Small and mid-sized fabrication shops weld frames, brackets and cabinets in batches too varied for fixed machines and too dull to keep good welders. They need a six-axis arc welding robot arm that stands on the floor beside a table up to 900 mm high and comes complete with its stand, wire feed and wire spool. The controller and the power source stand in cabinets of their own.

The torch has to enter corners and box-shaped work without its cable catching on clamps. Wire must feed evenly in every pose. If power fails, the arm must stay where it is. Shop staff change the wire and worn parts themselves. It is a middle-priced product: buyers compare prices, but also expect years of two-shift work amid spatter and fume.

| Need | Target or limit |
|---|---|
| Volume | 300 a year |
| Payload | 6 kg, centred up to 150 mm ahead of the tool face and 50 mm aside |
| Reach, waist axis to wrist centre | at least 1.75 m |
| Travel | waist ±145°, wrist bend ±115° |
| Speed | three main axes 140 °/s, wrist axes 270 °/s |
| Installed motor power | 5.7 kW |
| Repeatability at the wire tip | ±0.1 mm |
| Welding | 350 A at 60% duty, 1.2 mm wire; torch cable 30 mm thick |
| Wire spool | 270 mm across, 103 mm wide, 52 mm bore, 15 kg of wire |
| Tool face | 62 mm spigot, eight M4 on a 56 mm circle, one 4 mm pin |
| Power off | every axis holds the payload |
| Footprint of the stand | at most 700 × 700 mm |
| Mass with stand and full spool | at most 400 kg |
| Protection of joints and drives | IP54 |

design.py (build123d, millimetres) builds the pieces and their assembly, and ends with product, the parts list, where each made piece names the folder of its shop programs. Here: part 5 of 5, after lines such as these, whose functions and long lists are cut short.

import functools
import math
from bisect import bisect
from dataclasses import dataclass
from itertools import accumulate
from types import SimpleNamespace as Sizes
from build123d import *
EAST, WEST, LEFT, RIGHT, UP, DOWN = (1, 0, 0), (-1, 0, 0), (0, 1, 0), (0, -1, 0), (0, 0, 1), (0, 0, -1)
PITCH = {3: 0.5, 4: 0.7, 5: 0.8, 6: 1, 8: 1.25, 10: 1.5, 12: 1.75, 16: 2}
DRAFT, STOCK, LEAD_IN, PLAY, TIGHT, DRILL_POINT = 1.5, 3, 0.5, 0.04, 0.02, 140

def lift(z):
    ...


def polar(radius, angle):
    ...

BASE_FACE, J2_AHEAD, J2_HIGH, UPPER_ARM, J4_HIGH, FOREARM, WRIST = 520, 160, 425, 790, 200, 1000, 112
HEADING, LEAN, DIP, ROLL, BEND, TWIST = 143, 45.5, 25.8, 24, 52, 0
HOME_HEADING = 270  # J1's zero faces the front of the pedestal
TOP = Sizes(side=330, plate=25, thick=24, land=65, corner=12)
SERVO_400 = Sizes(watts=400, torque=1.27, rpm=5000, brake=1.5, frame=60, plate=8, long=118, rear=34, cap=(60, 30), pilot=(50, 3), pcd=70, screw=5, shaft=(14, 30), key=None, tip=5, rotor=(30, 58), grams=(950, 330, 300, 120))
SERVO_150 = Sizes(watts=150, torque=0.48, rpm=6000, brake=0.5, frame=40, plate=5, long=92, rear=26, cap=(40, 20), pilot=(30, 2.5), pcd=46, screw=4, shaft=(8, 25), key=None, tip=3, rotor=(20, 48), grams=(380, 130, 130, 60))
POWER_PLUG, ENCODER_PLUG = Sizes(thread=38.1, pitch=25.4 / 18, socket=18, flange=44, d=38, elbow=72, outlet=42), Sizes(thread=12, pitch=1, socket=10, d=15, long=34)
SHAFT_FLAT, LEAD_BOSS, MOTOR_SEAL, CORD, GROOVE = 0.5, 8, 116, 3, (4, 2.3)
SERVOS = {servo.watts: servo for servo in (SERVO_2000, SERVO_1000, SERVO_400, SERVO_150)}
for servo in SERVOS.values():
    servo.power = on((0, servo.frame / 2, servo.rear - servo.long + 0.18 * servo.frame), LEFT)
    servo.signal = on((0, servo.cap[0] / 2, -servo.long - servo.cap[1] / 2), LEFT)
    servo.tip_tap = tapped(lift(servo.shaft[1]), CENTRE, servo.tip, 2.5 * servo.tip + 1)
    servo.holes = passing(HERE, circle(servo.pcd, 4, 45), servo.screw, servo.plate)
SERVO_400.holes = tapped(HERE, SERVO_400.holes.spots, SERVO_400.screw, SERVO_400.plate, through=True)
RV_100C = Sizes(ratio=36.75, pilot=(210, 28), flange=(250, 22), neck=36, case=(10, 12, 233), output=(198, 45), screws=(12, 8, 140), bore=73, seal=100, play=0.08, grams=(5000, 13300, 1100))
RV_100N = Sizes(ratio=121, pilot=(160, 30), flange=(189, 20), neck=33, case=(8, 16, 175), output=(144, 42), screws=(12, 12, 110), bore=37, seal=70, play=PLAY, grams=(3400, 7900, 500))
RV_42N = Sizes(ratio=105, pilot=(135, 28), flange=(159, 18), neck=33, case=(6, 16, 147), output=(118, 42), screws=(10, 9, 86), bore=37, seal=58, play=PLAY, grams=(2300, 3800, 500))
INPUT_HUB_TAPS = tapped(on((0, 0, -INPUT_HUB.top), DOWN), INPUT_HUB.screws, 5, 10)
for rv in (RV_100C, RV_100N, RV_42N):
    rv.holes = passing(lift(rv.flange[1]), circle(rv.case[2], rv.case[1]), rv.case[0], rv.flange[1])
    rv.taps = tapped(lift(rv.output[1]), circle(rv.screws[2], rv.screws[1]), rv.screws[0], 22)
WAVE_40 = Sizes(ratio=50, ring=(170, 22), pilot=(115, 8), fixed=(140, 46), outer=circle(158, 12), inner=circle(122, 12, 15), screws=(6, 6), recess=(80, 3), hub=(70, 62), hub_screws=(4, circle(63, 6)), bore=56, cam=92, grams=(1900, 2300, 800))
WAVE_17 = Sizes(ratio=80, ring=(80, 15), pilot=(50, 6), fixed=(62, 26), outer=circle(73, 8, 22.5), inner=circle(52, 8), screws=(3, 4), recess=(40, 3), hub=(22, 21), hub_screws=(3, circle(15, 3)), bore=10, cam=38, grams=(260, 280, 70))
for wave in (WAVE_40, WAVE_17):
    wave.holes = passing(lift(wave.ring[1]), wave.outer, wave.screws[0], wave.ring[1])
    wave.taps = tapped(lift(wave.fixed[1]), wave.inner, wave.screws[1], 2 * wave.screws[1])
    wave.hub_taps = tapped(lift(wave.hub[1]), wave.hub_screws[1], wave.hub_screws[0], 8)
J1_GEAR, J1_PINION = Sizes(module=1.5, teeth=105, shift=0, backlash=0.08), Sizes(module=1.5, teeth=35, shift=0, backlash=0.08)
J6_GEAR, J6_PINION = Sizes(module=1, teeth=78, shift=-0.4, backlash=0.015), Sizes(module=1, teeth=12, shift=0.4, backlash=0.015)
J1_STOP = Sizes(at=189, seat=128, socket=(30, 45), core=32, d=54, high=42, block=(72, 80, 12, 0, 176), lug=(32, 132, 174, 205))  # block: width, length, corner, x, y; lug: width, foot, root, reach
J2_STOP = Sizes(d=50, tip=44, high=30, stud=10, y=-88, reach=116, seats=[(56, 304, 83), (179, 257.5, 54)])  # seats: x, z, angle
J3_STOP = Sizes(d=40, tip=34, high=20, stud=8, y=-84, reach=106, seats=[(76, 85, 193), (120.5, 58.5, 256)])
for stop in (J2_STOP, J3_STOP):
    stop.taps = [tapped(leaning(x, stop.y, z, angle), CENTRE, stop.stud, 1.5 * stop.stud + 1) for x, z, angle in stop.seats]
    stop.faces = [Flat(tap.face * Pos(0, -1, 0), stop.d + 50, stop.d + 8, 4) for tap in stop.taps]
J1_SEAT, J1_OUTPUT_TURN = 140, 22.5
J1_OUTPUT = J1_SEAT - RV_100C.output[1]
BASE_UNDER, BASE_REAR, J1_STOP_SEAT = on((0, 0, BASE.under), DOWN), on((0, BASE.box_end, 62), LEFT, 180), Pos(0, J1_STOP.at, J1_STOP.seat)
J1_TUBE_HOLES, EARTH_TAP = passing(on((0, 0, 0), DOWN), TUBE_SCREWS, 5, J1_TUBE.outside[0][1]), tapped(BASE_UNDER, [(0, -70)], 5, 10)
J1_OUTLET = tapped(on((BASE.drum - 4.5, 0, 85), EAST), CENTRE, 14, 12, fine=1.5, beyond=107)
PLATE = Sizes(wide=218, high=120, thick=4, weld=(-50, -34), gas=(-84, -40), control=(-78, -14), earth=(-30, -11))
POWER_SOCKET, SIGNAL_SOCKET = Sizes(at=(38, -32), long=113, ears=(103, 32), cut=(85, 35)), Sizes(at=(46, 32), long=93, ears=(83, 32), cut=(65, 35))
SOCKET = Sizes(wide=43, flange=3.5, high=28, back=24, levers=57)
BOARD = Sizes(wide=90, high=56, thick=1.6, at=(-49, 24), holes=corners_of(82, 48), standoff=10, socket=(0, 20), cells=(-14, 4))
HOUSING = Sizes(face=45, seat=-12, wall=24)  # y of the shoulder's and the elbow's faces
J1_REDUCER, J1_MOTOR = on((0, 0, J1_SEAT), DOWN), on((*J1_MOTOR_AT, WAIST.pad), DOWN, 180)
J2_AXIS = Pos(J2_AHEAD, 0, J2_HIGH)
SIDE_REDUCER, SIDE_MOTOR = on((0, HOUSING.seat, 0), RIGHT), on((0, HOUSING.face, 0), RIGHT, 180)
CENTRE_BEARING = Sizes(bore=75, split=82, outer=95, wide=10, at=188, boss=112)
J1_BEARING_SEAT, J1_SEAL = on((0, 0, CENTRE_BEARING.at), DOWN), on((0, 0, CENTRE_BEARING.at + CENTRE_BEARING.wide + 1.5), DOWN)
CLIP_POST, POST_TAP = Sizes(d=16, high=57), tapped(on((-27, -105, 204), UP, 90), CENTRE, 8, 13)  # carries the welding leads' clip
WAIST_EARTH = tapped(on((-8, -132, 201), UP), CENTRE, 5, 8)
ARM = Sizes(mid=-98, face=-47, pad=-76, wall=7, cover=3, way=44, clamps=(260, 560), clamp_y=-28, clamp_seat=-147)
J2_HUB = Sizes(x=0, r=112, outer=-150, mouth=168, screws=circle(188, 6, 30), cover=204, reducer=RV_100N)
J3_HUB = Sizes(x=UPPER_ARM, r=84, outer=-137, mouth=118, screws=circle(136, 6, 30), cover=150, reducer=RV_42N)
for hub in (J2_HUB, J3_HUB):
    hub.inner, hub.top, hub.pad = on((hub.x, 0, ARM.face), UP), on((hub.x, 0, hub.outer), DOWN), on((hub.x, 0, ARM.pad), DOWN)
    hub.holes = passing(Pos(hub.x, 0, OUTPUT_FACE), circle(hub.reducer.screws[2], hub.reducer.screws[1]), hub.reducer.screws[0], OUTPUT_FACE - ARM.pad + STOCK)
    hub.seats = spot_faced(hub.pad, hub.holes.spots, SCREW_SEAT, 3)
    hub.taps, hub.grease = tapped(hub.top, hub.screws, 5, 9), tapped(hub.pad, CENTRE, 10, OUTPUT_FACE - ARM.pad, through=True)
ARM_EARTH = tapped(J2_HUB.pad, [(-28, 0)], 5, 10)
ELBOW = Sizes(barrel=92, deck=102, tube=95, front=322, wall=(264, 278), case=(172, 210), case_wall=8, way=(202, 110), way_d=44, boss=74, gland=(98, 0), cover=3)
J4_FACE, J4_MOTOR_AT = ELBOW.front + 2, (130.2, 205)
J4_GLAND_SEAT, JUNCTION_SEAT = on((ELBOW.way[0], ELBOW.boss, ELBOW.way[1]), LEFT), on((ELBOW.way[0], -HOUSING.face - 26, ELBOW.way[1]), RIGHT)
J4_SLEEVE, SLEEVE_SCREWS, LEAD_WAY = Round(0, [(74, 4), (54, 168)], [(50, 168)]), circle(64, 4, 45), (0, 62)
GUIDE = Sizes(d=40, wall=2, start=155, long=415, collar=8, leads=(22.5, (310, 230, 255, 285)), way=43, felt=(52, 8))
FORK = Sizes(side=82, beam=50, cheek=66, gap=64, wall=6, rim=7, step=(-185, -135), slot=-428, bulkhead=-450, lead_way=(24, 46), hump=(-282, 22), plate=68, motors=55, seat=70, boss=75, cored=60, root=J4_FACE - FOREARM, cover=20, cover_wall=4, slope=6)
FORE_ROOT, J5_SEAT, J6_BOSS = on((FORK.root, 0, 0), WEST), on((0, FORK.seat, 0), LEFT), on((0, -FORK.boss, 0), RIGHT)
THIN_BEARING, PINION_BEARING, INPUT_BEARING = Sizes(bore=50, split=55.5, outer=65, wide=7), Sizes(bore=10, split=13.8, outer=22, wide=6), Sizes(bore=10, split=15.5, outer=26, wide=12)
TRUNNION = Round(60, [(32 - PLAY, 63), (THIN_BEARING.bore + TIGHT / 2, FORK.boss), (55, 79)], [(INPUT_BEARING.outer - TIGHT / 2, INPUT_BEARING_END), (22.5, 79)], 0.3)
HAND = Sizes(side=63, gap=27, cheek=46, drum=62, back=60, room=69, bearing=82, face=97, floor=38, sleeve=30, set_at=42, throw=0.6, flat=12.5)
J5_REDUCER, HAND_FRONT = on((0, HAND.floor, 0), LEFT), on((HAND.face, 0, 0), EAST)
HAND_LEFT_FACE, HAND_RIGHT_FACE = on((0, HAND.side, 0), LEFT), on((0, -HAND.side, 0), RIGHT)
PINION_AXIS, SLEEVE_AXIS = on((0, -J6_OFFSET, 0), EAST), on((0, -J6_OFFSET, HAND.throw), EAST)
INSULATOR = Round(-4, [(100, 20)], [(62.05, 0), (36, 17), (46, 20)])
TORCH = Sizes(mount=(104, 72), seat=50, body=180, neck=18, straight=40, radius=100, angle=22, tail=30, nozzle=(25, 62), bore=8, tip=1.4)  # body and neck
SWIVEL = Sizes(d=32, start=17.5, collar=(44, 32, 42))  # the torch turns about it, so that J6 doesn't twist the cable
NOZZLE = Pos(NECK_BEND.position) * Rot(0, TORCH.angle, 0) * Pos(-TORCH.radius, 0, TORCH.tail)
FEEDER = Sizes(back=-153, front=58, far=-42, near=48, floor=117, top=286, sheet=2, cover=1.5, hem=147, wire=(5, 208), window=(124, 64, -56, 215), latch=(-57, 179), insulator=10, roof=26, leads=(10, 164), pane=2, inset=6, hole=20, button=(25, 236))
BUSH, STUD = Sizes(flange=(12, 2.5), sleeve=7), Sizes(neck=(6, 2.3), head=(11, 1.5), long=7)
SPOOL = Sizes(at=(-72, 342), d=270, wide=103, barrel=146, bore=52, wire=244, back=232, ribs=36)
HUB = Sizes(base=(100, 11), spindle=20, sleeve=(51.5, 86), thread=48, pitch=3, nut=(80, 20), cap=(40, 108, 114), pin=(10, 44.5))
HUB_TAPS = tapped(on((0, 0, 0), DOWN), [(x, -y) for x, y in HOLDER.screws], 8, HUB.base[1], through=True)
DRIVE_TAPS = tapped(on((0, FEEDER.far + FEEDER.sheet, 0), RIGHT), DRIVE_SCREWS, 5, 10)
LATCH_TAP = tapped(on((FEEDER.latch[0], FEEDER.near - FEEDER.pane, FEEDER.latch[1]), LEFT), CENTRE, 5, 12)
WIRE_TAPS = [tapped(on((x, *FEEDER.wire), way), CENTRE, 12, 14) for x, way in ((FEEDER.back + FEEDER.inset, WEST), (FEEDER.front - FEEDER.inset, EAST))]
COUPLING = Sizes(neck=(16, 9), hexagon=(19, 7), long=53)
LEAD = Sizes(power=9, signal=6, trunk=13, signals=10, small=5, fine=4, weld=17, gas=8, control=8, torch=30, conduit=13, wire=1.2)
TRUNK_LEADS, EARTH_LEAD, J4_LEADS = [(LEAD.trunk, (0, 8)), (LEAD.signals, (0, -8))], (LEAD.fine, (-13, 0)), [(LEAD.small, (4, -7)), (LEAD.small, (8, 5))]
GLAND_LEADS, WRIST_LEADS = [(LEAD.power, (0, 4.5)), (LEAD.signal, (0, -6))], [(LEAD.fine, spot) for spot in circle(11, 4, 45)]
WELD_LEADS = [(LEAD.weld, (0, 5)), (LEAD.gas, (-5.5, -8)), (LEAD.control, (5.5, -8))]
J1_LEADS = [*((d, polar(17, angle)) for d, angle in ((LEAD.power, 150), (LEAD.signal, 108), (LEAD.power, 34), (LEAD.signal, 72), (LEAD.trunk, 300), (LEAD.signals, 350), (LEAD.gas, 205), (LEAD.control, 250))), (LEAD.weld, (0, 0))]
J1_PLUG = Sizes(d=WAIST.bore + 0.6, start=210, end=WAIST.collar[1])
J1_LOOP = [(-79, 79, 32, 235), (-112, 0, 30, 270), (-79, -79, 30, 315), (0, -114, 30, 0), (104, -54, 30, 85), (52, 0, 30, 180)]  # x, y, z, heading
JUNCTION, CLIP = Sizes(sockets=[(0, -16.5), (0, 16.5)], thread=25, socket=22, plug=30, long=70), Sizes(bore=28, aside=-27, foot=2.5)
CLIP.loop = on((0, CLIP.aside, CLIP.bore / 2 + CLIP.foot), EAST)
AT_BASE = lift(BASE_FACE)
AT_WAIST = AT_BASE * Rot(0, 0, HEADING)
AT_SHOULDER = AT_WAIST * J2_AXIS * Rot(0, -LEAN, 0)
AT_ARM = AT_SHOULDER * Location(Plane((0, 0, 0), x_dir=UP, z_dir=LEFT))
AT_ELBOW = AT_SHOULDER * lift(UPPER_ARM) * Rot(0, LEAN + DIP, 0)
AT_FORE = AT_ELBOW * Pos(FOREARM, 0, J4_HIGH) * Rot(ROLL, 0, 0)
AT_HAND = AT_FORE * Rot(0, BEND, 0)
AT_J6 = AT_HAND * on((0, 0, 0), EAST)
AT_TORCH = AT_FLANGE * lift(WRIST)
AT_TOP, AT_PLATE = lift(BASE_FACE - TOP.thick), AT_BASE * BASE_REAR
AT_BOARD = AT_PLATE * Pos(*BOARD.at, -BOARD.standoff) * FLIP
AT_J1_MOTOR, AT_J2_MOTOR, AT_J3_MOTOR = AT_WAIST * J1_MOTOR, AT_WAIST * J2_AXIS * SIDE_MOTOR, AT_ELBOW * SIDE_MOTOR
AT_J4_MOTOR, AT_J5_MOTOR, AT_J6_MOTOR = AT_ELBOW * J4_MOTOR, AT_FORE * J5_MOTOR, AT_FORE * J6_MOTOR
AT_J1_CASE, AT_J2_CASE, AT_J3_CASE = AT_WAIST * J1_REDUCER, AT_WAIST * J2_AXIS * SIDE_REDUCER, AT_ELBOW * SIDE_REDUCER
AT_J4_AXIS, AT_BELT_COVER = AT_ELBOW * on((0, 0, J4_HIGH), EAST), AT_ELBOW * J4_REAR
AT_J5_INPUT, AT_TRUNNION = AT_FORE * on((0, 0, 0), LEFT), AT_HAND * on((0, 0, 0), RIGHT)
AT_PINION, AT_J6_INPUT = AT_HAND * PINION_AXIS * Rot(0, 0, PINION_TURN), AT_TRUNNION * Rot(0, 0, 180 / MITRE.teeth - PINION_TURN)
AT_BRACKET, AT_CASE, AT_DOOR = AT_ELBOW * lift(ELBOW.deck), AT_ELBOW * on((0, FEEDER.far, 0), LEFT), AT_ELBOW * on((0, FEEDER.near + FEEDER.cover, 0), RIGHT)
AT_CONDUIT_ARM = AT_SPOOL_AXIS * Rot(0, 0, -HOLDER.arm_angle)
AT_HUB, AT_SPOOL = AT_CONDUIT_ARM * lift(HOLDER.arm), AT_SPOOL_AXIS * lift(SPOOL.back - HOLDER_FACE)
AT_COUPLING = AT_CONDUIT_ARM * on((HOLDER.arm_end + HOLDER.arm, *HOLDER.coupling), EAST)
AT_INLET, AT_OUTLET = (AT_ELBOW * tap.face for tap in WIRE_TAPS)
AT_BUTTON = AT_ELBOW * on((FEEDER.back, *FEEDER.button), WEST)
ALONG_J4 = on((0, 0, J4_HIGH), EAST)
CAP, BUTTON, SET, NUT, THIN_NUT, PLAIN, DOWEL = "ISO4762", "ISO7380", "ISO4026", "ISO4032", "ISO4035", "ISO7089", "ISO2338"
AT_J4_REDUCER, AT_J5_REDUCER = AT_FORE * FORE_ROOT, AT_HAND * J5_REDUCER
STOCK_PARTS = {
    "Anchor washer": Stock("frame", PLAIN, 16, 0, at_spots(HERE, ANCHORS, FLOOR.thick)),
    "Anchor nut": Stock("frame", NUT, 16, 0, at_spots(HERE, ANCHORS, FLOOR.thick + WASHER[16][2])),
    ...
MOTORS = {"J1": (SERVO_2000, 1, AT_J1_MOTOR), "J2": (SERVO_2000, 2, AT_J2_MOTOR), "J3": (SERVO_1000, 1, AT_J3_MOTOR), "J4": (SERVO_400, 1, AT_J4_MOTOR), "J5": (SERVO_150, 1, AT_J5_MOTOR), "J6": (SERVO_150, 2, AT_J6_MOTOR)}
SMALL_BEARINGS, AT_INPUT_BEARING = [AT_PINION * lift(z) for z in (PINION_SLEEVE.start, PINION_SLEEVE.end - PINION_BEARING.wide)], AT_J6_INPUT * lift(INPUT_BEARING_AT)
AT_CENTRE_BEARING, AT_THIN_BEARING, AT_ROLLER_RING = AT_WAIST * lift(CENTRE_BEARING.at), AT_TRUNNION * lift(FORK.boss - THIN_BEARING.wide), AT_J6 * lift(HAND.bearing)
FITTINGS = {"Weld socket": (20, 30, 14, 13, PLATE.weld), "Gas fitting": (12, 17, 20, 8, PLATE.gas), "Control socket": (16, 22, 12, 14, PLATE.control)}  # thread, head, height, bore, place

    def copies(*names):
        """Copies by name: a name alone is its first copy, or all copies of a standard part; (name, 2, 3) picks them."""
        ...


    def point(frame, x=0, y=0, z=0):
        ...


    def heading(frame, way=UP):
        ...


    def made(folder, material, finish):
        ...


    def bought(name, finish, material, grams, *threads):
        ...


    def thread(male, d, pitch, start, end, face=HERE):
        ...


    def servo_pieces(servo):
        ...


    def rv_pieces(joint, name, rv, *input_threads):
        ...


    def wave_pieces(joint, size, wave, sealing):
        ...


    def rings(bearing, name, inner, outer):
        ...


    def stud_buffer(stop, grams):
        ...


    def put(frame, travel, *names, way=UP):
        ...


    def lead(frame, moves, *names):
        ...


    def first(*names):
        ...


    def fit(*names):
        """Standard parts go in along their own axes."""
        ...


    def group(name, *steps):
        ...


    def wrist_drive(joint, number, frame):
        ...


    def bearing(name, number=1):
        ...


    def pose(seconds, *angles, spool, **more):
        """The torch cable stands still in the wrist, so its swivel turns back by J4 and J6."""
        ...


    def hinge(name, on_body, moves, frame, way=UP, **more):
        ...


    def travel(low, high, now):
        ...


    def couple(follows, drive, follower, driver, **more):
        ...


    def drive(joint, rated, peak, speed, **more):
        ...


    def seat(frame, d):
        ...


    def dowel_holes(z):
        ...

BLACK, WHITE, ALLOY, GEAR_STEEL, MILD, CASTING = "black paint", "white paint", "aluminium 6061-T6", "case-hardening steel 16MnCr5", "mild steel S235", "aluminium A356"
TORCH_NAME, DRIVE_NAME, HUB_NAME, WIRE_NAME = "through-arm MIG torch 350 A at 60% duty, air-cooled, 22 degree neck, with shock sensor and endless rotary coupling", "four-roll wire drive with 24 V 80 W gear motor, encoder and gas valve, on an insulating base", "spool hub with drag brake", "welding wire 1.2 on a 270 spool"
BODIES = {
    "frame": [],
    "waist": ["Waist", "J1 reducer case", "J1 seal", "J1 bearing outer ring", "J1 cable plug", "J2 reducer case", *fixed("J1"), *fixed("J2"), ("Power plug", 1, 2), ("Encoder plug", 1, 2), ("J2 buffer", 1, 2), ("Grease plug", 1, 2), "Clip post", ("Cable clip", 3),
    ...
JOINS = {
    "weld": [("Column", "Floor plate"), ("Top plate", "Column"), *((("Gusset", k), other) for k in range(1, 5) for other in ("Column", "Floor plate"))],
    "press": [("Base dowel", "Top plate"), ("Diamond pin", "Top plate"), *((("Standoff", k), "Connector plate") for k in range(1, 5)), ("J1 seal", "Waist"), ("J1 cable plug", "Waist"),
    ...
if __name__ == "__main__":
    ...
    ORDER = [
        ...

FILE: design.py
        *group("forearm",
               first("Forearm"), put(AT_J4_REDUCER, 250, "Felt ring"), lead(AT_FORE, [(-40, 0, 0), (0, 0, -FORK.lead_way[1]), (-210, 0, 0)], "Lead plug"),
               group("wrist",
                     first("Wrist housing"),
                     group("pinion", first("J6 pinion shaft"), put(AT_PINION, 60, *bearing("Shaft bearing", 2), way=DOWN), put(AT_PINION, 60, "Pinion sleeve", way=DOWN), put(AT_PINION, 20, *bearing("Shaft bearing"), way=DOWN),
                           put(AT_PINION, 20, ("Mitre gear", 2), way=DOWN), put(AT_PINION, 20, ("Spring pin", 2), way=EAST)),
                     put(AT_PINION, 115, "Sleeve shim", way=DOWN), put(AT_PINION, 135, "@pinion", way=DOWN), put(AT_J6, 40, "J6 inner seal"),
                     group("flange", first("J6 ring gear"), put(AT_J6, 15, "J6 bore liner", way=DOWN), put(AT_J6, 15, *bearing("J6 bearing")), put(AT_J6, 15, "Tool flange"), fit("Flange screw", "Tool dowel")), put(AT_J6, 45, "@flange"),
                     group("bearing cap", first("Bearing cap"), put(AT_J6, 10, "J6 outer seal")), fit("Bearing cap O-ring"), put(AT_J6, 30, "@bearing cap"), fit("Bearing cap screw"),
                     put(AT_J5_REDUCER, 40, "J5 flexspline", "J5 circular spline", "J5 wave generator"), fit("J5 output screw")),
               put(AT_HAND, 130, "@wrist", way=EAST), put(AT_J5_INPUT, 30, "J5 pilot ring"), fit("J5 fixed screw"), put(AT_J5_INPUT, 35, "J5 pulley"), fit("J5 pulley screw"),
               group("trunnion", first("Trunnion"), put(AT_TRUNNION, 20, *bearing("J5 bearing"), way=DOWN), put(AT_TRUNNION, 20, *bearing("Input bearing"), way=DOWN),
                     group("input shaft", first("J6 input shaft"), put(AT_TRUNNION, 15, "Gear shim", way=DOWN), put(AT_TRUNNION, 20, "Mitre gear", way=DOWN), put(AT_J6_INPUT, 20, "Spring pin", way=EAST)),
                     put(AT_TRUNNION, 40, "@input shaft", way=DOWN), put(AT_J6_INPUT, 30, "J6 key", way=EAST)),
               put(AT_TRUNNION, 40, "@trunnion"), fit("Trunnion screw"), put(AT_TRUNNION, 20, "J6 pulley"), fit("Sleeve set screw"), put(AT_PINION, 120, "Sealing cap", way=DOWN), fit("Wrist grease plug"),
               wrist_drive("J5", 1, AT_J5_MOTOR), put(AT_J5_INPUT, 10, "J5 pulley flange"), fit("J5 flange screw"), wrist_drive("J6", 2, AT_J6_MOTOR), put(AT_TRUNNION, 10, "J6 pulley flange"), fit("J6 pulley screw with thread lock"),
               put(AT_J5_INPUT, 25, "Left belt cover"), put(AT_TRUNNION, 25, "Right belt cover"), fit("Belt cover screw"),
               put(AT_J4_REDUCER, 20, "J4 flexspline", "J4 circular spline", "J4 wave generator"), fit("J4 output screw")),
        *put(AT_J4_AXIS, 80, "@forearm"), *fit("J4 wall screw"), *put(AT_BELT_COVER, 110, "J4 pulley"), *fit("J4 pulley screw"), *put(AT_J4_MOTOR, 25, "J4 belt"), *put(AT_J4_MOTOR, 15, "J4 pulley flange"), *fit("J4 motor end screw"),
        *put(AT_BELT_COVER, 10, "J4 belt cover"), *fit("J4 cover screw"), *put(AT_BELT_COVER, 175, "J4 sleeve"), *put(AT_BELT_COVER, 10, "Guide collar"), *fit("Sleeve screw with thread lock"),
        *put(AT_BELT_COVER, GUIDE.long + 5, "Guide tube"), *fit("Collar set screw"), *put(AT_BELT_COVER, 15, "Wrist lead grommet"),
        *put(AT_ELBOW, 15, "Feeder bracket"), *fit("Deck screw with thread lock"), *put(AT_ELBOW, 50, "Feeder insulator"), *put(AT_ELBOW, 50, "Feeder case"),
        *put(AT_ELBOW, 10, ("Feeder bush", 1, 2, 3, 4)), *fit("Feeder washer", "Feeder screw"), *put(AT_ELBOW, 15, ("Cover stud", 1, 2)), *fit("Cover stud nut"),
        *put(AT_BUTTON, 20, "Inching button"), *lead(AT_ELBOW, [(20, 0, 0), (0, 60, 0)], "Button nut"),
        *put(AT_ELBOW, 110, "Feed drive", ("Feed roll", 1, 2, 3, 4), way=LEFT), *fit("Drive screw"), *lead(AT_ELBOW, [(15, 0, 0), (0, 200, 0)], ("Wire bush", 2), "Feeder grommet"),
        *lead(AT_ELBOW, [(25, 0, 0), (0, 200, 0)], "Power pin"), *put(AT_INLET, 15, "Wire bush"), *put(AT_INLET, 25, ("Conduit coupling", 2)),
        *group("feeder cover", first("Feeder cover"), put(AT_DOOR, 10, "Feeder window")), *put(AT_DOOR, 100, "@feeder cover", way=DOWN), *put(AT_DOOR, 20, "Thumb screw", way=DOWN),
        *group("spool holder", first("Spool bracket"), put(AT_HUB, 10, "Conduit arm"), put(AT_HUB, 10, "Spool spindle", "Spool hub"), fit("Spindle screw"), put(AT_COUPLING, 20, "Conduit coupling"), fit("Coupling nut")),
        *put(AT_HUB, 20, "@spool holder"), *fit("Spool bracket screw with thread lock"),
        *group("guard", first("Guard back"), put(AT_HUB, 10, "Upper guard rim"), put(AT_HUB, 10, "Lower guard rim"), fit("Guard ear screw", "Guard ear nut")), *put(AT_HUB, 130, "@guard"), *fit("Guard screw"),
        *put(AT_HUB, 130, "Spool", "Welding wire"), *put(AT_HUB, 40, "Hub nut"),
        *put(AT_TORCH, 15, "Insulating disc"), *fit("Insulator screw"), *put(AT_TORCH, 15, "Torch mount", "Torch swivel", "Torch body", "Torch neck", "Torch nozzle"), *fit("Torch screw"),
    ]

    def cable(d, finish, *legs):
        """Each leg is (body, frame, points); a point may add the way that the cable runs there."""
        return {"d": d, "finish": finish, "through": [[body, point(frame, *p[:3]), *([heading(frame, p[3])] if len(p) > 3 else [])] for body, frame, points in legs for p in points]}

    def riser(source, place):
        spot = J1_LEADS[place][1]
        u, v, _ = (Rot(0, 0, HEADING) * Pos(*spot)).position
        loop = [(x + dx, y + dy, z + u, (*polar(1, way), 0)) for x, y, z, way in J1_LOOP for dx, dy in [polar(v, way - 90)]]
        bend = 0.6 * source[0] + 12 + v / 2, (source[1] + 2 * u - 60) / 3, -90
        return [("frame", AT_PLATE, [(*source, DOWN), bend]), ("frame", AT_BASE, [*loop, (u, v, J1_LOOP[-1][0] + J1_LOOP[-1][2], UP)]), ("waist", AT_WAIST, [(*spot, J1_PLUG.start, UP), (*spot, J1_PLUG.end, UP)])]

    def behind(socket, aside):
        return socket.at[0] + aside, socket.at[1], PLATE.thick - SOCKET.back

    def fitting(spot):
        return *spot, PLATE.thick - 17

    def power_end(body, joint):
        servo, _, frame = MOTORS[joint]
        return body, frame * servo.power, [(0, -POWER_PLUG.outlet, POWER_PLUG.elbow, LEFT)]

    def signal_end(body, joint):
        servo, _, frame = MOTORS[joint]
        return body, frame * servo.signal, [(0, 0, ENCODER_PLUG.long, DOWN)]

    def trunk(core, source, place, over, socket):
        d, side = core[0], -core[1][1]
        return cable(d, SHEATH, *riser(source, place), ("waist", AT_WAIST, [*over, (112, -262 - side, 345)]),
                     ("upper arm", AT_ARM, [(0, side - 22, -222 - side), *((0, side, J2_HUB.outer + z, UP) for z in (-10, 6)), (46, side - 6, -103, EAST), (150, side - 18, -102), (400, side - 28, -100), (650, side - 18, -96),
                                            (UPPER_ARM - 46, side - 6, -94, EAST), *((UPPER_ARM, side, J3_HUB.outer + z, DOWN) for z in (3, -10))]),
                     ("elbow", AT_ELBOW, [(35, -215, 20 + socket[1] / 2), (105, -240, 58 + socket[1]), (170, -210, 94 + socket[1])]), ("elbow", AT_ELBOW * JUNCTION_SEAT, [(*socket, JUNCTION.long, DOWN)]))

    def dress(core, source, place):
        (d, (u, v)), (x, y, z) = core, (POST_TAP.face * lift(CLIP_POST.high) * CLIP.loop).position
        return cable(d, SHEATH, *riser(fitting(source), place), ("waist", AT_WAIST, [(x + u, -58, z + v, RIGHT), (x + u, y - 12, z + v, RIGHT), (u - 15, -215, 290 + v), (u + 15, v - 310, 375)]),
                     ("upper arm", AT_ARM, [(90, u, v - 290), *((x, ARM.clamp_y - CLIP.aside + u, ARM.clamp_seat - CLIP.loop.position.Z + v, EAST) for x in ARM.clamps), (690, u, v - 235)]),
                     ("elbow", AT_ELBOW, [(25 + u, v - 290, 105), (95 + u, v - 190, 170 - v), (122 + u, -50, FEEDER.leads[1] - v, LEFT), *((x, FEEDER.leads[0] + u, FEEDER.leads[1] - v, WEST) for x in (FEEDER.front + 6, 34))]))

    def from_junction(x, z):
        return ELBOW.way[0] + x, JUNCTION_SEAT.position.Y + 14, ELBOW.way[1] + z, LEFT

    def j3_lead(core, loop, end):
        d, (_, v) = core
        x, z = ELBOW.gland[0], ELBOW.gland[1] - v
        return cable(d, SHEATH, ("elbow", AT_ELBOW, [from_junction(-10, -v), (175, -10, 92 - v), (125, -12, 35 - v), (x, 30, z, LEFT), (x, HOUSING.face + 22, z, LEFT), *loop]), end("elbow", "J3"))

    def j4_lead(core, loop, boss):
        d, (u, v) = core
        return cable(d, SHEATH, ("elbow", AT_ELBOW, [from_junction(u, -v), (ELBOW.way[0] + u, ELBOW.boss + 5, ELBOW.way[1] - v, LEFT), *loop]), ("elbow", AT_J4_MOTOR * boss, [(0, -7.5, LEAD_BOSS / 2, LEFT)]))

    def wrist_lead(k, joint, boss):
        """In the forearm it lies in a loose coil round the guide tube, which J4 winds and unwinds."""
        (d, (u, v)), (reach, angles), frame = WRIST_LEADS[k], GUIDE.leads, MOTORS[joint][2]
        (y, z), end, way = polar(reach, angles[k]), (AT_FORE.inverse() * frame * boss * lift(LEAD_BOSS / 2)).position, FORK.lead_way[1]
        coil = [(-632 + 14 * step, *polar(40, angles[k] - ROLL + 48 * (step + 0.8))) for step in range(11)]
        return cable(d, SHEATH, ("elbow", AT_ELBOW, [from_junction(u - 6, 4 - v / 2), (195 + u / 2, u - 22, 112 - v / 2), (190 - v / 2, u - 3, 131 - v), (ELBOW.case[0] + 4, u, J4_HIGH - LEAD_WAY[1] - v, WEST), (ELBOW.case[0] - 10, u, J4_HIGH - LEAD_WAY[1] - v, WEST),
                                                     (138 + v, y, 159, UP), (GUIDE.start + 2, y, J4_HIGH + z, EAST), (J4_FACE + 10, y, J4_HIGH + z, EAST)]),
                     ("forearm", AT_FORE, [*coil, (FORK.bulkhead - 2, u, way + v, EAST), (FORK.bulkhead + 13, u, way + v, EAST), (-394, end.Y, end.Z + 1, EAST), (end.X - 6, end.Y, end.Z, EAST)]))

    def wire():
        """It leaves the full coil on the tangent that runs to the conduit's mouth."""
        mouth, r = (AT_CONDUIT_ARM.inverse() * AT_COUPLING * lift(-12)).position, (SPOOL.wire + LEAD.wire) / 2
        angle = math.degrees(math.atan2(mouth.Y, mouth.X) - math.acos(r / math.hypot(mouth.X, mouth.Y)))
        return cable(LEAD.wire, "copper", ("waist", AT_CONDUIT_ARM, [(*polar(r, angle), mouth.Z), tuple(mouth)]))

    # Supply: the cabinet, on 380 V three-phase, holds a transformer to 220 V, a breaker for each rail, six servo amplifiers that trip on overload,
    # the 24 V brake relays and the two-channel stop circuit, which cuts the amplifiers, the arc and the wire feed.
    # Power socket: motor rails of 220 V. J1 and J2 draw 10 A, 30 at peak, on 40 A poles and 46 A plugs; J3 5 A and J4 2.8 A, 15 and 8.4 at peak, on 16 A poles, as in the junction;
    # J5 and J6 1.4 A, 4.2 at peak, on 10 A poles, as are the six brakes (24 V, 3.5 A in all, with their return on two 16 A poles). The earth is on the housing's frame.
    # Each motor's power cable carries its brake pair and its earth, which bonds the link that the motor is screwed to; one green lead bonds connector plate and base, another waist and upper arm.
    # Base socket: encoder rail, 5 V 1 A, with one shielded serial pair an axis; the fused battery board backs all six encoders with 3.6 V.
    # J3 to J6 share the two trunks as far as the elbow junction. The weld socket (350 A at 60% duty, in a lead of 70 mm2), the gas fitting and the control socket (feed motor 24 V 4 A, its encoder, the inching button,
    # the torch's shock sensor, whose pair runs inside the torch cable) reach the feeder along the outside of the upper arm. The torch cable takes current, wire and gas on to the torch's swivel,
    # with a bow in the fork that J5 takes up; the current returns by the work clamp. Socket, spool, conduit, feeder and torch are insulated from the arm.
    SHEATH, GREEN = "black rubber", "#7fae2a plastic"
    CABLES = [
        cable(LEAD.power, SHEATH, *riser(behind(POWER_SOCKET, 0), 0), ("waist", AT_WAIST, [(-14, 50, 264), (-35, 125, 262), (-85, 178, 275)]), power_end("waist", "J1")),
        cable(LEAD.signal, SHEATH, *riser(behind(SIGNAL_SOCKET, 2), 1), ("waist", AT_WAIST, [(-8, 50, 300), (-15, 115, 410), (-70, 145, 450)]), signal_end("waist", "J1")),
        cable(LEAD.power, SHEATH, *riser(behind(POWER_SOCKET, -24), 2), ("waist", AT_WAIST, [(20, 48, 268), (62, 88, 280), (125, 104, 286)]), power_end("waist", "J2")),
        cable(LEAD.signal, SHEATH, *riser(behind(SIGNAL_SOCKET, 10), 3), ("waist", AT_WAIST, [(10, 50, 250), (80, 135, 240), (148, 235, 255), (160, 268, 305)]), signal_end("waist", "J2")),
        trunk(TRUNK_LEADS[0], behind(POWER_SOCKET, 24), 4, [(19, -58, 265, RIGHT), (26, -115, 256), (50, -200, 272)], JUNCTION.sockets[0]),
        trunk(TRUNK_LEADS[1], behind(SIGNAL_SOCKET, 22), 5, [(31, -36, 256, RIGHT), (33, -115, 241), (60, -205, 258)], JUNCTION.sockets[1]),
        dress(WELD_LEADS[0], PLATE.weld, 8),
        dress(WELD_LEADS[1], PLATE.gas, 6),
        dress(WELD_LEADS[2], PLATE.control, 7),
        cable(LEAD.fine, SHEATH, ("frame", AT_BOARD, [(*BOARD.socket, 9, UP)]), ("frame", AT_PLATE, [(-30, 10, -42), (2, 24, -42), (*behind(SIGNAL_SOCKET, -22), UP)])),
        cable(LEAD.fine, GREEN, ("frame", AT_PLATE, [(*PLATE.earth, PLATE.thick - 10, DOWN)]), ("frame", AT_BASE, [(42, 205, 64), (72, 130, 62), (105, 55, 60), (80, 20, 60), (52, 55, 56), (22, 72, 52)]), ("frame", AT_BASE * BASE_UNDER, [(*EARTH_TAP.spots[0], 5, DOWN)])),
        cable(LEAD.fine, GREEN, ("waist", AT_WAIST * WAIST_EARTH.face, [(0, 0, 5, UP)]), ("waist", AT_WAIST, [(8, -155, 235), (40, -200, 285), (100, -228, 345)]),
              ("upper arm", AT_ARM, [(-24, 0, -192), *((*EARTH_LEAD[1], J2_HUB.outer + z, UP) for z in (-10, 6))]), ("upper arm", AT_ARM * ARM_EARTH.face, [(*ARM_EARTH.spots[0], 5, DOWN)])),
        j3_lead(GLAND_LEADS[0], [(98, 102, -42, DOWN), (88, 78, -112), (36, 50, -137, WEST)], power_end),
        j3_lead(GLAND_LEADS[1], [(96, 120, -30), (60, 172, -102), (15, 198, -104)], signal_end),
        j4_lead(J4_LEADS[0], [(214, 104, 135), (245, 124, 168)], SERVO_400.power),
        j4_lead(J4_LEADS[1], [(232, 106, 106), (280, 122, 118), (312, 128, 160)], SERVO_400.signal),
        wrist_lead(0, "J5", SERVO_150.power),
        wrist_lead(1, "J5", SERVO_150.signal),
        wrist_lead(2, "J6", SERVO_150.power),
        wrist_lead(3, "J6", SERVO_150.signal),
        cable(LEAD.torch, SHEATH, ("elbow", AT_OUTLET, [(0, 0, COUPLING.long, UP)]), ("elbow", AT_ELBOW, [(GUIDE.start + 15, 1, J4_HIGH + 2, EAST), (J4_FACE, 0, J4_HIGH, EAST)]),
              ("forearm", AT_FORE, [(FORK.slot, 0, 0, EAST), (-280, 0, -44, EAST), (-90, 0, 52, EAST)]), ("wrist", AT_J6, [(0, 0, -21, UP), (0, 0, HAND.back, UP)]), ("swivel", AT_TORCH, [(0, 0, SWIVEL.start, UP)])),
        cable(LEAD.conduit, SHEATH, ("waist", AT_COUPLING, [(0, 0, COUPLING.long, UP)]), ("waist", AT_WAIST, [(-413, 283, 540), (-501, 283, 578), (-633, 283, 597), (-784, 283, 601), (-984, 283, 648), (-1120, 240, 790)]),
              ("elbow", AT_ELBOW, [(-631, 0, -97), (-474, 0, 102), (-290, 0, 195)]), ("elbow", AT_INLET, [(0, 0, COUPLING.long, DOWN)])),
        cable(LEAD.fine, SHEATH, ("elbow", AT_BUTTON, [(0, 0, -16, DOWN)]), ("elbow", AT_ELBOW, [(-120, 28, 218, DOWN), (-122, 26, 192), (-124, -6, 174, RIGHT)])),
        wire(),
    ]
    product = {
        "name": "six-axis arc welding robot arm",
        "yearly": 300,
        "pieces": {
            "Floor plate": made("floor_plate", MILD, "#6a6052 paint"),
            "Column": made("column", MILD, BLACK),
            "Gusset": made("gusset", MILD, BLACK),
            "Top plate": made("top_plate", MILD, BLACK),
            "Base": made("base", "cast iron", BLACK),
            "J1 cable tube": made("j1_cable_tube", "steel C45", "steel"),
            "Stop core": made("stop_core", "alloy steel 42CrMo4", "blackened steel"),
            "Connector plate": made("connector_plate", MILD, BLACK),
            "Battery board": made("battery_board", "FR4", "green"),
            "J1 centre gear": made("j1_centre_gear", GEAR_STEEL, "steel"),
            "J1 pinion": made("j1_pinion", GEAR_STEEL, "steel"),
            "Waist": made("waist", "ductile iron", WHITE),
            "Upper arm": made("upper_arm", "ductile iron", WHITE),
            "Shoulder cover": made("shoulder_cover", "aluminium 5052-H32", WHITE),
            "Elbow cover": made("elbow_cover", "aluminium 5052-H32", WHITE),
            "Elbow housing": made("elbow_housing", CASTING, WHITE),
            "J4 motor pulley": made("j4_motor_pulley", ALLOY, "aluminium"),
            "J4 pulley flange": made("j4_pulley_flange", MILD, "zinc steel"),
            "J4 pulley": made("j4_pulley", ALLOY, "aluminium"),
            "J4 belt cover": made("j4_belt_cover", MILD, BLACK),
            "J4 sleeve": made("j4_sleeve", "acetal (POM)", "black plastic"),
            "Guide collar": made("guide_collar", "acetal (POM)", "black plastic"),
            "Guide tube": made("guide_tube", "acetal (POM)", "black plastic"),
            "Forearm": made("forearm", CASTING, WHITE),
            "Left belt cover": made("left_belt_cover", CASTING, WHITE),
            "Right belt cover": made("right_belt_cover", CASTING, WHITE),
            "Motor plate": made("motor_plate", MILD, "zinc steel"),
            "Wrist motor pulley": made("wrist_motor_pulley", ALLOY, "aluminium"),
            "Wrist pulley flange": made("wrist_pulley_flange", MILD, "zinc steel"),
            "J5 pulley": made("j5_pulley", ALLOY, "aluminium"),
            "J5 pilot ring": made("j5_pilot_ring", "steel C45", "steel"),
            "Wrist housing": made("wrist_housing", CASTING, WHITE),
            "Trunnion": made("trunnion", "steel C45", "steel"),
            "J6 input shaft": made("j6_input_shaft", "alloy steel 42CrMo4", "steel"),
            "J6 pulley": made("j6_pulley", ALLOY, "aluminium"),
            "J6 pinion shaft": made("j6_pinion_shaft", GEAR_STEEL, "steel"),
            "Pinion sleeve": made("pinion_sleeve", "steel C45", "steel"),
            "J6 ring gear": made("j6_ring_gear", GEAR_STEEL, "steel"),
            "Tool flange": made("tool_flange", "alloy steel 42CrMo4", "steel"),
            "J5 pulley flange": made("j5_pulley_flange", MILD, "zinc steel"),
            "J6 pulley flange": made("j6_pulley_flange", MILD, "zinc steel"),
            "Bearing cap": made("bearing_cap", ALLOY, WHITE),
            "Insulating disc": made("insulating_disc", "phenolic laminate", "black plastic"),
            "Feeder bracket": made("feeder_bracket", MILD, BLACK),
            "Feeder insulator": made("feeder_insulator", "acetal (POM)", "black plastic"),
            "Feeder case": made("feeder_case", "steel DC01", BLACK),
            "Feeder cover": made("feeder_cover", "steel DC01", "#e8323c paint"),
            "Feeder window": made("feeder_window", "PC", "clear"),
            "Spool bracket": made("spool_bracket", MILD, BLACK),
            "Conduit arm": made("conduit_arm", MILD, BLACK),
            "Guard back": made("guard_back", "PC", "clear"),
            "Upper guard rim": made("upper_guard_rim", "PC", "clear"),
            "Lower guard rim": made("lower_guard_rim", "PC", "clear"),
            **{name: piece for servo in SERVOS.values() for name, piece in servo_pieces(servo).items()},
            **rv_pieces("J1", "RV-100C, hollow", RV_100C, INPUT_HUB_TAPS.threads()), **rv_pieces("J2", "RV-100N", RV_100N), **rv_pieces("J3", "RV-42N", RV_42N),
            **wave_pieces("J4", 40, WAVE_40, "gap seals at the input"), **wave_pieces("J5", 17, WAVE_17, "sealed"),
            "Mitre gear": bought("mitre gear module 1.25, 20 teeth, hardened and lapped as a pair, 8 bore, drilled for a pin", "blackened steel", "steel", 20),
            "Spring pin": bought("spring pin ISO 8752 3x16", "blackened steel", "steel", 0.55),
            "J4 belt": bought("toothed belt HTD 490-5M-9", "black rubber", "rubber", 17),
            "J5 belt": bought("toothed belt HTD 835-5M-9", "black rubber", "rubber", 28),
            "J6 belt": bought("toothed belt HTD 800-5M-9", "black rubber", "rubber", 27),
            "J6 key": bought("parallel key DIN 6885 A 3x3x10", "steel", "steel", 0.65),
            "Shaft bearing inner ring": {"bought": "BEARING 6900"},
            "Shaft bearing outer ring": {"bought": "BEARING 6900"},
            **rings("J1 bearing", "ball bearing 6815 75x95x10", 60, 90), **rings("J5 bearing", "ball bearing 6810-2RS 50x65x7", 20, 32), **rings("J6 bearing", "crossed roller bearing RB6013 60x90x13", 130, 170),
            **rings("Input bearing", "double-row angular contact ball bearing 3000-2RS 10x26x12", 9, 17),
            "Gear shim": bought("shim ring DIN 988 10x16x0.5, thickness chosen at assembly", "steel", "steel", 0.5),
            "Sleeve shim": bought("shim ring DIN 988 22x30x0.5, thickness chosen at assembly", "steel", "steel", 1.3),
            "J4 motor washer": bought("thick washer DIN 7349 M5", "zinc steel", "steel", 2.4),
            "J1 seal": bought("lip seal 62x80x8", "black rubber", "rubber NBR", 20),
            "J6 inner seal": bought("lip seal 50x60x5", "black rubber", "rubber NBR", 7),
            "J6 outer seal": bought("lip seal 68x80x5", "black rubber", "rubber NBR", 10),
            "Sealing cap": bought("sealing cap 30x6", "black rubber", "rubber NBR", 7),
            "Buffer": bought("polyurethane sleeve 32x54x42, 92 Shore A", "black rubber", "polyurethane", 75),
            "J2 buffer": stud_buffer(J2_STOP, 110),
            "J3 buffer": stud_buffer(J3_STOP, 55),
            "Clip post": bought("spacer sleeve 16x9x57", "zinc steel", "steel", 61),
            "J1 cable plug": bought("split cable plug 66, nine cables", "black rubber", "rubber NBR", 45),
            "Lead plug": bought("split cable plug 24, four leads", "black rubber", "rubber NBR", 6),
            "Felt ring": bought("felt ring 40x52x8", "grey felt", "felt", 2.5),
            "J1 tube bush": bought("edge bush 56 for cable ways", "black plastic", "PA6", 9),
            "J6 bore liner": bought("edge bush 44 for cable ways", "black plastic", "PA6", 5),
            "Wire bush": bought("insulating shoulder bush 16x20", "black plastic", "PA6", 2),
            "Outlet plug": bought("screw plug M14x1.5 with sealing ring", "zinc steel", "steel", 14, thread(True, J1_OUTLET.d, J1_OUTLET.pitch, 0, -8)),
            "Grease plug": bought("screw plug M10 with sealing ring", "zinc steel", "steel", 8, thread(True, 10, PITCH[10], 0, -8)),
            "Hub grommet": bought("split cable grommet 44, two cables", "black rubber", "rubber NBR", 22),
            "Shoulder grommet": bought("split cable grommet 44, three cables", "black rubber", "rubber NBR", 22),
            "J4 gland": bought("flat cable gland M32x1.5 with two-hole insert", "black plastic", "PA6", 24, thread(True, 32, 1.5, 0, -10)),
            "Wrist lead grommet": bought("split cable grommet 24, four leads", "black rubber", "rubber NBR", 7),
            "Feeder grommet": bought("split cable grommet 34, three cables", "black rubber", "rubber NBR", 11),
            "J3 gland": bought("split cable gland M32x1.5 with two-hole insert, 9 and 6", "black plastic", "PA6", 30, thread(True, 32, 1.5, 0, -8)),
            "Cable clip": bought("rubber-lined P-clip 28 for M8", "black rubber", "steel", 25),
            "Power socket": bought("heavy-duty connector 16B, bulkhead housing with modules: 6 poles 40 A, 8 poles 16 A, 12 poles 10 A, 250 V", "grey paint", "aluminium", 260),
            "Base socket": bought("heavy-duty connector 10B, bulkhead housing with modules: 36 poles for signals", "grey paint", "aluminium", 160),
            "Weld socket": bought("welding cable socket 50-70, 400 A, in an insulating bush", "black plastic", "brass", 90, thread(True, 20, 1.5, 0, -17)),
            "Gas fitting": bought("gas bulkhead fitting 8", "brass", "brass", 35, thread(True, 12, 1.5, 0, -17)),
            "Control socket": bought("12-pole panel socket M16", "nickel", "brass", 30, thread(True, 16, 1.5, 0, -17)),
            **{f"{name} nut": {"bought": f"{THIN_NUT} M{size[0]}x1.5"} for name, size in FITTINGS.items()},
            "Elbow junction": bought("sealed junction with two coded M25 sockets, 21 poles 16 A and 21 poles for signals, and plug-in leads behind", "black paint", "aluminium", 160,
                                     *(thread(True, JUNCTION.thread, 1, JUNCTION.socket, 6, Pos(*spot)) for spot in JUNCTION.sockets)),
            "Trunk plug": bought("coded cable plug M25, 21 poles 16 A", "black paint", "aluminium", 70, thread(False, JUNCTION.thread, 1, 10, JUNCTION.socket)),
            "Power plug": bought("right-angle motor power plug MIL-DTL-5015 shell 24, 7 poles, 46 A", "black paint", "aluminium", 190, thread(False, POWER_PLUG.thread, POWER_PLUG.pitch, 5, POWER_PLUG.socket)),
            "Encoder plug": bought("encoder plug M12, 8 poles", "black plastic", "PA6", 15, thread(False, ENCODER_PLUG.thread, ENCODER_PLUG.pitch, 2, ENCODER_PLUG.socket)),
            "Diamond pin": bought("diamond locating pin 12x30, hardened", "steel", "steel", 21),
            "Anchor": bought("anchor stud M16, class 8.8, set 125 deep in the floor with resin", "zinc steel", "steel", 60, thread(True, 16, PITCH[16], 38, 0)),
            "Torch mount": bought(TORCH_NAME, WHITE, "aluminium", 900),
            "Torch swivel": bought(TORCH_NAME, "brass", "brass", 250),
            "Torch body": bought(TORCH_NAME, "black plastic", "PA6", 400),
            "Torch neck": bought(TORCH_NAME, "stainless steel", "copper", 300),
            "Torch nozzle": bought(TORCH_NAME, "copper", "copper", 85),
            "Feed drive": bought(DRIVE_NAME, "aluminium", "aluminium", 3000, DRIVE_TAPS.threads(), LATCH_TAP.threads(), *(tap.threads() for tap in WIRE_TAPS)),
            "Feed roll": bought(DRIVE_NAME, "steel", "steel", 100),
            "Feeder bush": bought("insulating shoulder bush for M5", "white plastic", "PA6", 0.3),
            "Cover stud": bought("shoulder screw M4x7 with flat head", "zinc steel", "steel", 2, thread(True, 4, PITCH[4], 0, -STUD.long)),
            "Thumb screw": bought("knurled thumb screw M5x12", "black plastic", "steel", 6, thread(True, 5, PITCH[5], 0, -12)),
            "Inching button": bought("green push button M12, 24 V 2 A, IP65", "#1f7a52 plastic", "PA6", 6, thread(True, 12, 1, 0, -16)),
            "Button nut": {"bought": f"{THIN_NUT} M12x1"},
            "Power pin": bought("power pin of the torch cable, M12", "brass", "brass", 250, thread(True, 12, PITCH[12], 0, -12)),
            "Conduit coupling": bought("wire conduit coupling M12 with insulating liner", "blackened steel", "steel", 90, thread(True, 12, PITCH[12], 0, -12)),
            "Spool spindle": bought(HUB_NAME, "white plastic", "aluminium", 350, HUB_TAPS.threads()),
            "Spool hub": bought(HUB_NAME, "black plastic", "PA6", 220, thread(True, HUB.thread, HUB.pitch, HUB.cap[1] - 0.05, HUB.sleeve[1] - 1)),
            "Hub nut": bought("star nut of the spool hub", "black plastic", "PA6", 40, thread(False, HUB.thread, HUB.pitch, 0, HUB.nut[1])),
            "Spool": bought(WIRE_NAME, "#2a2d2c plastic", "PS", 700),
            "Welding wire": bought(WIRE_NAME, "copper", "steel", 15000),
            **{name: {"bought": part.name} for name, part in STOCK_PARTS.items()},
        },
        "bodies": {body: copies(*names, *(name for name, part in STOCK_PARTS.items() if part.body == body)) for body, names in BODIES.items()},
        "joins": [[*copies(a, b), kind] for kind, pairs in JOINS.items() for a, b in pairs],
        "joints": [
            hinge("J1", "frame", "waist", AT_BASE * lift(J1_SEAT), range=travel(-165, 165, HEADING - HOME_HEADING)),
            hinge("J2", "waist", "upper arm", AT_SHOULDER, LEFT, range=travel(-80, 135, -LEAN)),
            hinge("J3", "upper arm", "elbow", AT_ELBOW, LEFT, range=travel(-155, 81, LEAN + DIP)),
            hinge("J4", "elbow", "forearm", AT_J4_REDUCER, DOWN, range=travel(-190, 190, ROLL)),
            hinge("J5", "forearm", "wrist", AT_FORE, LEFT, range=travel(-130, 130, BEND)),
            hinge("J6", "wrist", "flange", AT_ROLLER_RING, range=travel(-360, 360, TWIST)),
            hinge("J1 input", "waist", "J1 input", AT_J1_CASE, DOWN),
            hinge("J1 rotor", "waist", "J1 rotor", AT_J1_MOTOR, DOWN),
            hinge("J2 rotor", "waist", "J2 rotor", AT_J2_MOTOR, DOWN),
            hinge("J3 rotor", "elbow", "J3 rotor", AT_J3_MOTOR, DOWN),
            hinge("J4 input", "elbow", "J4 input", AT_J4_REDUCER, DOWN),
            hinge("J4 rotor", "elbow", "J4 rotor", AT_J4_MOTOR, DOWN),
            hinge("J5 input", "forearm", "J5 input", AT_J5_REDUCER),
            hinge("J5 rotor", "forearm", "J5 rotor", AT_J5_MOTOR),
            hinge("J6 pinion", "wrist", "J6 pinion", SMALL_BEARINGS[0]),
            hinge("J6 input", "wrist", "J6 input", AT_INPUT_BEARING, DOWN),
            hinge("J6 rotor", "forearm", "J6 rotor", AT_J6_MOTOR, DOWN),
            hinge("swivel", "flange", "swivel", AT_TORCH * lift(SWIVEL.collar[1])),
            hinge("spool", "waist", "spool", AT_SPOOL, holds_by=copies("Spool spindle", "Spool hub")),  # the feeder turns it by pulling the wire
        ],
        "couples": [
            couple("J1 input", "J1", "J1 reducer input", "J1 reducer output", ratio=-RV_100C.ratio, unit=True),
            couple("J1 rotor", "J1 input", "J1 pinion", "J1 centre gear", ratio=-J1_GEAR.teeth / J1_PINION.teeth),
            couple("J2 rotor", "J2", "J2 reducer input", "J2 reducer output", ratio=RV_100N.ratio, unit=True),
            couple("J3 rotor", "J3", "J3 reducer input", "J3 reducer output", ratio=-RV_42N.ratio, unit=True),
            couple("J4 input", "J4", "J4 wave generator", "J4 flexspline", ratio=-WAVE_40.ratio, unit=True),
            couple("J4 rotor", "J4 input", "J4 motor pulley", "J4 pulley", belt="J4 belt-1"),
            couple("J5 input", "J5", "J5 wave generator", "J5 flexspline", ratio=-WAVE_17.ratio, unit=True),
            couple("J5 rotor", "J5 input", "Wrist motor pulley", "J5 pulley", belt="J5 belt-1"),
            couple("J6 pinion", "J6", "J6 pinion shaft", "J6 ring gear", ratio=-J6_GEAR.teeth / J6_PINION.teeth),
            couple("J6 input", "J6 pinion", "Mitre gear", ("Mitre gear", 2), ratio=1),
            couple("J6 rotor", "J6 input", ("Wrist motor pulley", 2), "J6 pulley", belt="J6 belt-1"),  # when J5 bends, this motor also turns to keep J6 still
        ],
        # Rated: the motor's torque x the ratio x 0.8 (cycloidal), 0.63 (J4, whose reducer drags with 0.6 N m at its input), 0.6 (J5) or 0.9 (J6). Peak: three times that, or what the reducer bears.
        "drives": [drive("J1", 840, 2450, 160), drive("J2", 920, 2500, 160), drive("J3", 400, 1030, 169), drive("J4", 80, 240, 300), drive("J5", 29, 56, 300), drive("J6", 8.4, 25, 500, **{"with": "J5"})],
        "tools": [{"on": "Tool flange-1", "at": point(AT_TORCH), "payload_kg": 6}],
        "cables": CABLES,
        "order": ORDER,
        "show": [
            pose(1.2, 0, 8, -8, 0, 6, 40, spool=120, steady=True),
            pose(1, 0, 25, -55, -24, -30, 0, spool=120),
            pose(1.6, 170, 50, -55, -70, 15, -180, spool=120),
            pose(1.2, 185, 62, -68, -60, 20, -140, spool=260, steady=True),
            pose(1.8, 0, 0, 0, 0, 0, 0, spool=260),
        ],
        "tolerances": {
            "Top plate": {"features": dowel_holes(TOP.thick - 8)},
            "Base": {"features": [*dowel_holes(8), seat(lift(J1_OUTPUT + 2), RV_100C.output[0]), seat(J1_STOP_SEAT * lift(-20), J1_STOP.socket[0])]},
            "Waist": {"features": [seat(J1_REDUCER * lift(-8), RV_100C.pilot[0]), seat(J1_BEARING_SEAT * lift(-5), CENTRE_BEARING.outer), seat(J2_AXIS * SIDE_REDUCER * lift(-8), RV_100N.pilot[0])]},
            "Upper arm": {"features": [seat(hub.inner * lift(-4), hub.reducer.output[0]) for hub in (J2_HUB, J3_HUB)]},
            "Elbow housing": {"features": [seat(SIDE_REDUCER * lift(-8), RV_42N.pilot[0]), seat(ALONG_J4 * lift(ELBOW.wall[1] + 2), WAVE_40.fixed[0])]},
            "Forearm": {"features": [seat(FORE_ROOT * lift(-4), WAVE_40.pilot[0]), seat(J5_SEAT * lift(-3), WAVE_17.recess[0]), seat(J6_BOSS * lift(-4), THIN_BEARING.outer)]},
            "Wrist housing": {"features": [seat(J5_REDUCER * lift(-3), WAVE_17.pilot[0]), seat(HAND_RIGHT_FACE * lift(-2), TRUNNION.outside[0][0] + PLAY), seat(SLEEVE_AXIS * lift(HAND.set_at + 12), HAND.sleeve)]},
        },
        "stands": False,
        "mounted": copies("Floor plate", ("Anchor", 1, 2, 3, 4)),
        "spec": {"grams": 350000, "ip": 54, "watts": 5700,
                 "flows": [{"of": "shielding gas", "bar": 0.5, "in": point(AT_TORCH, z=INSULATOR.end + 34), "out": point(AT_TORCH * NOZZLE, 6, 0, TORCH.nozzle[1] - 6), "bore": 2.5}]},
    }
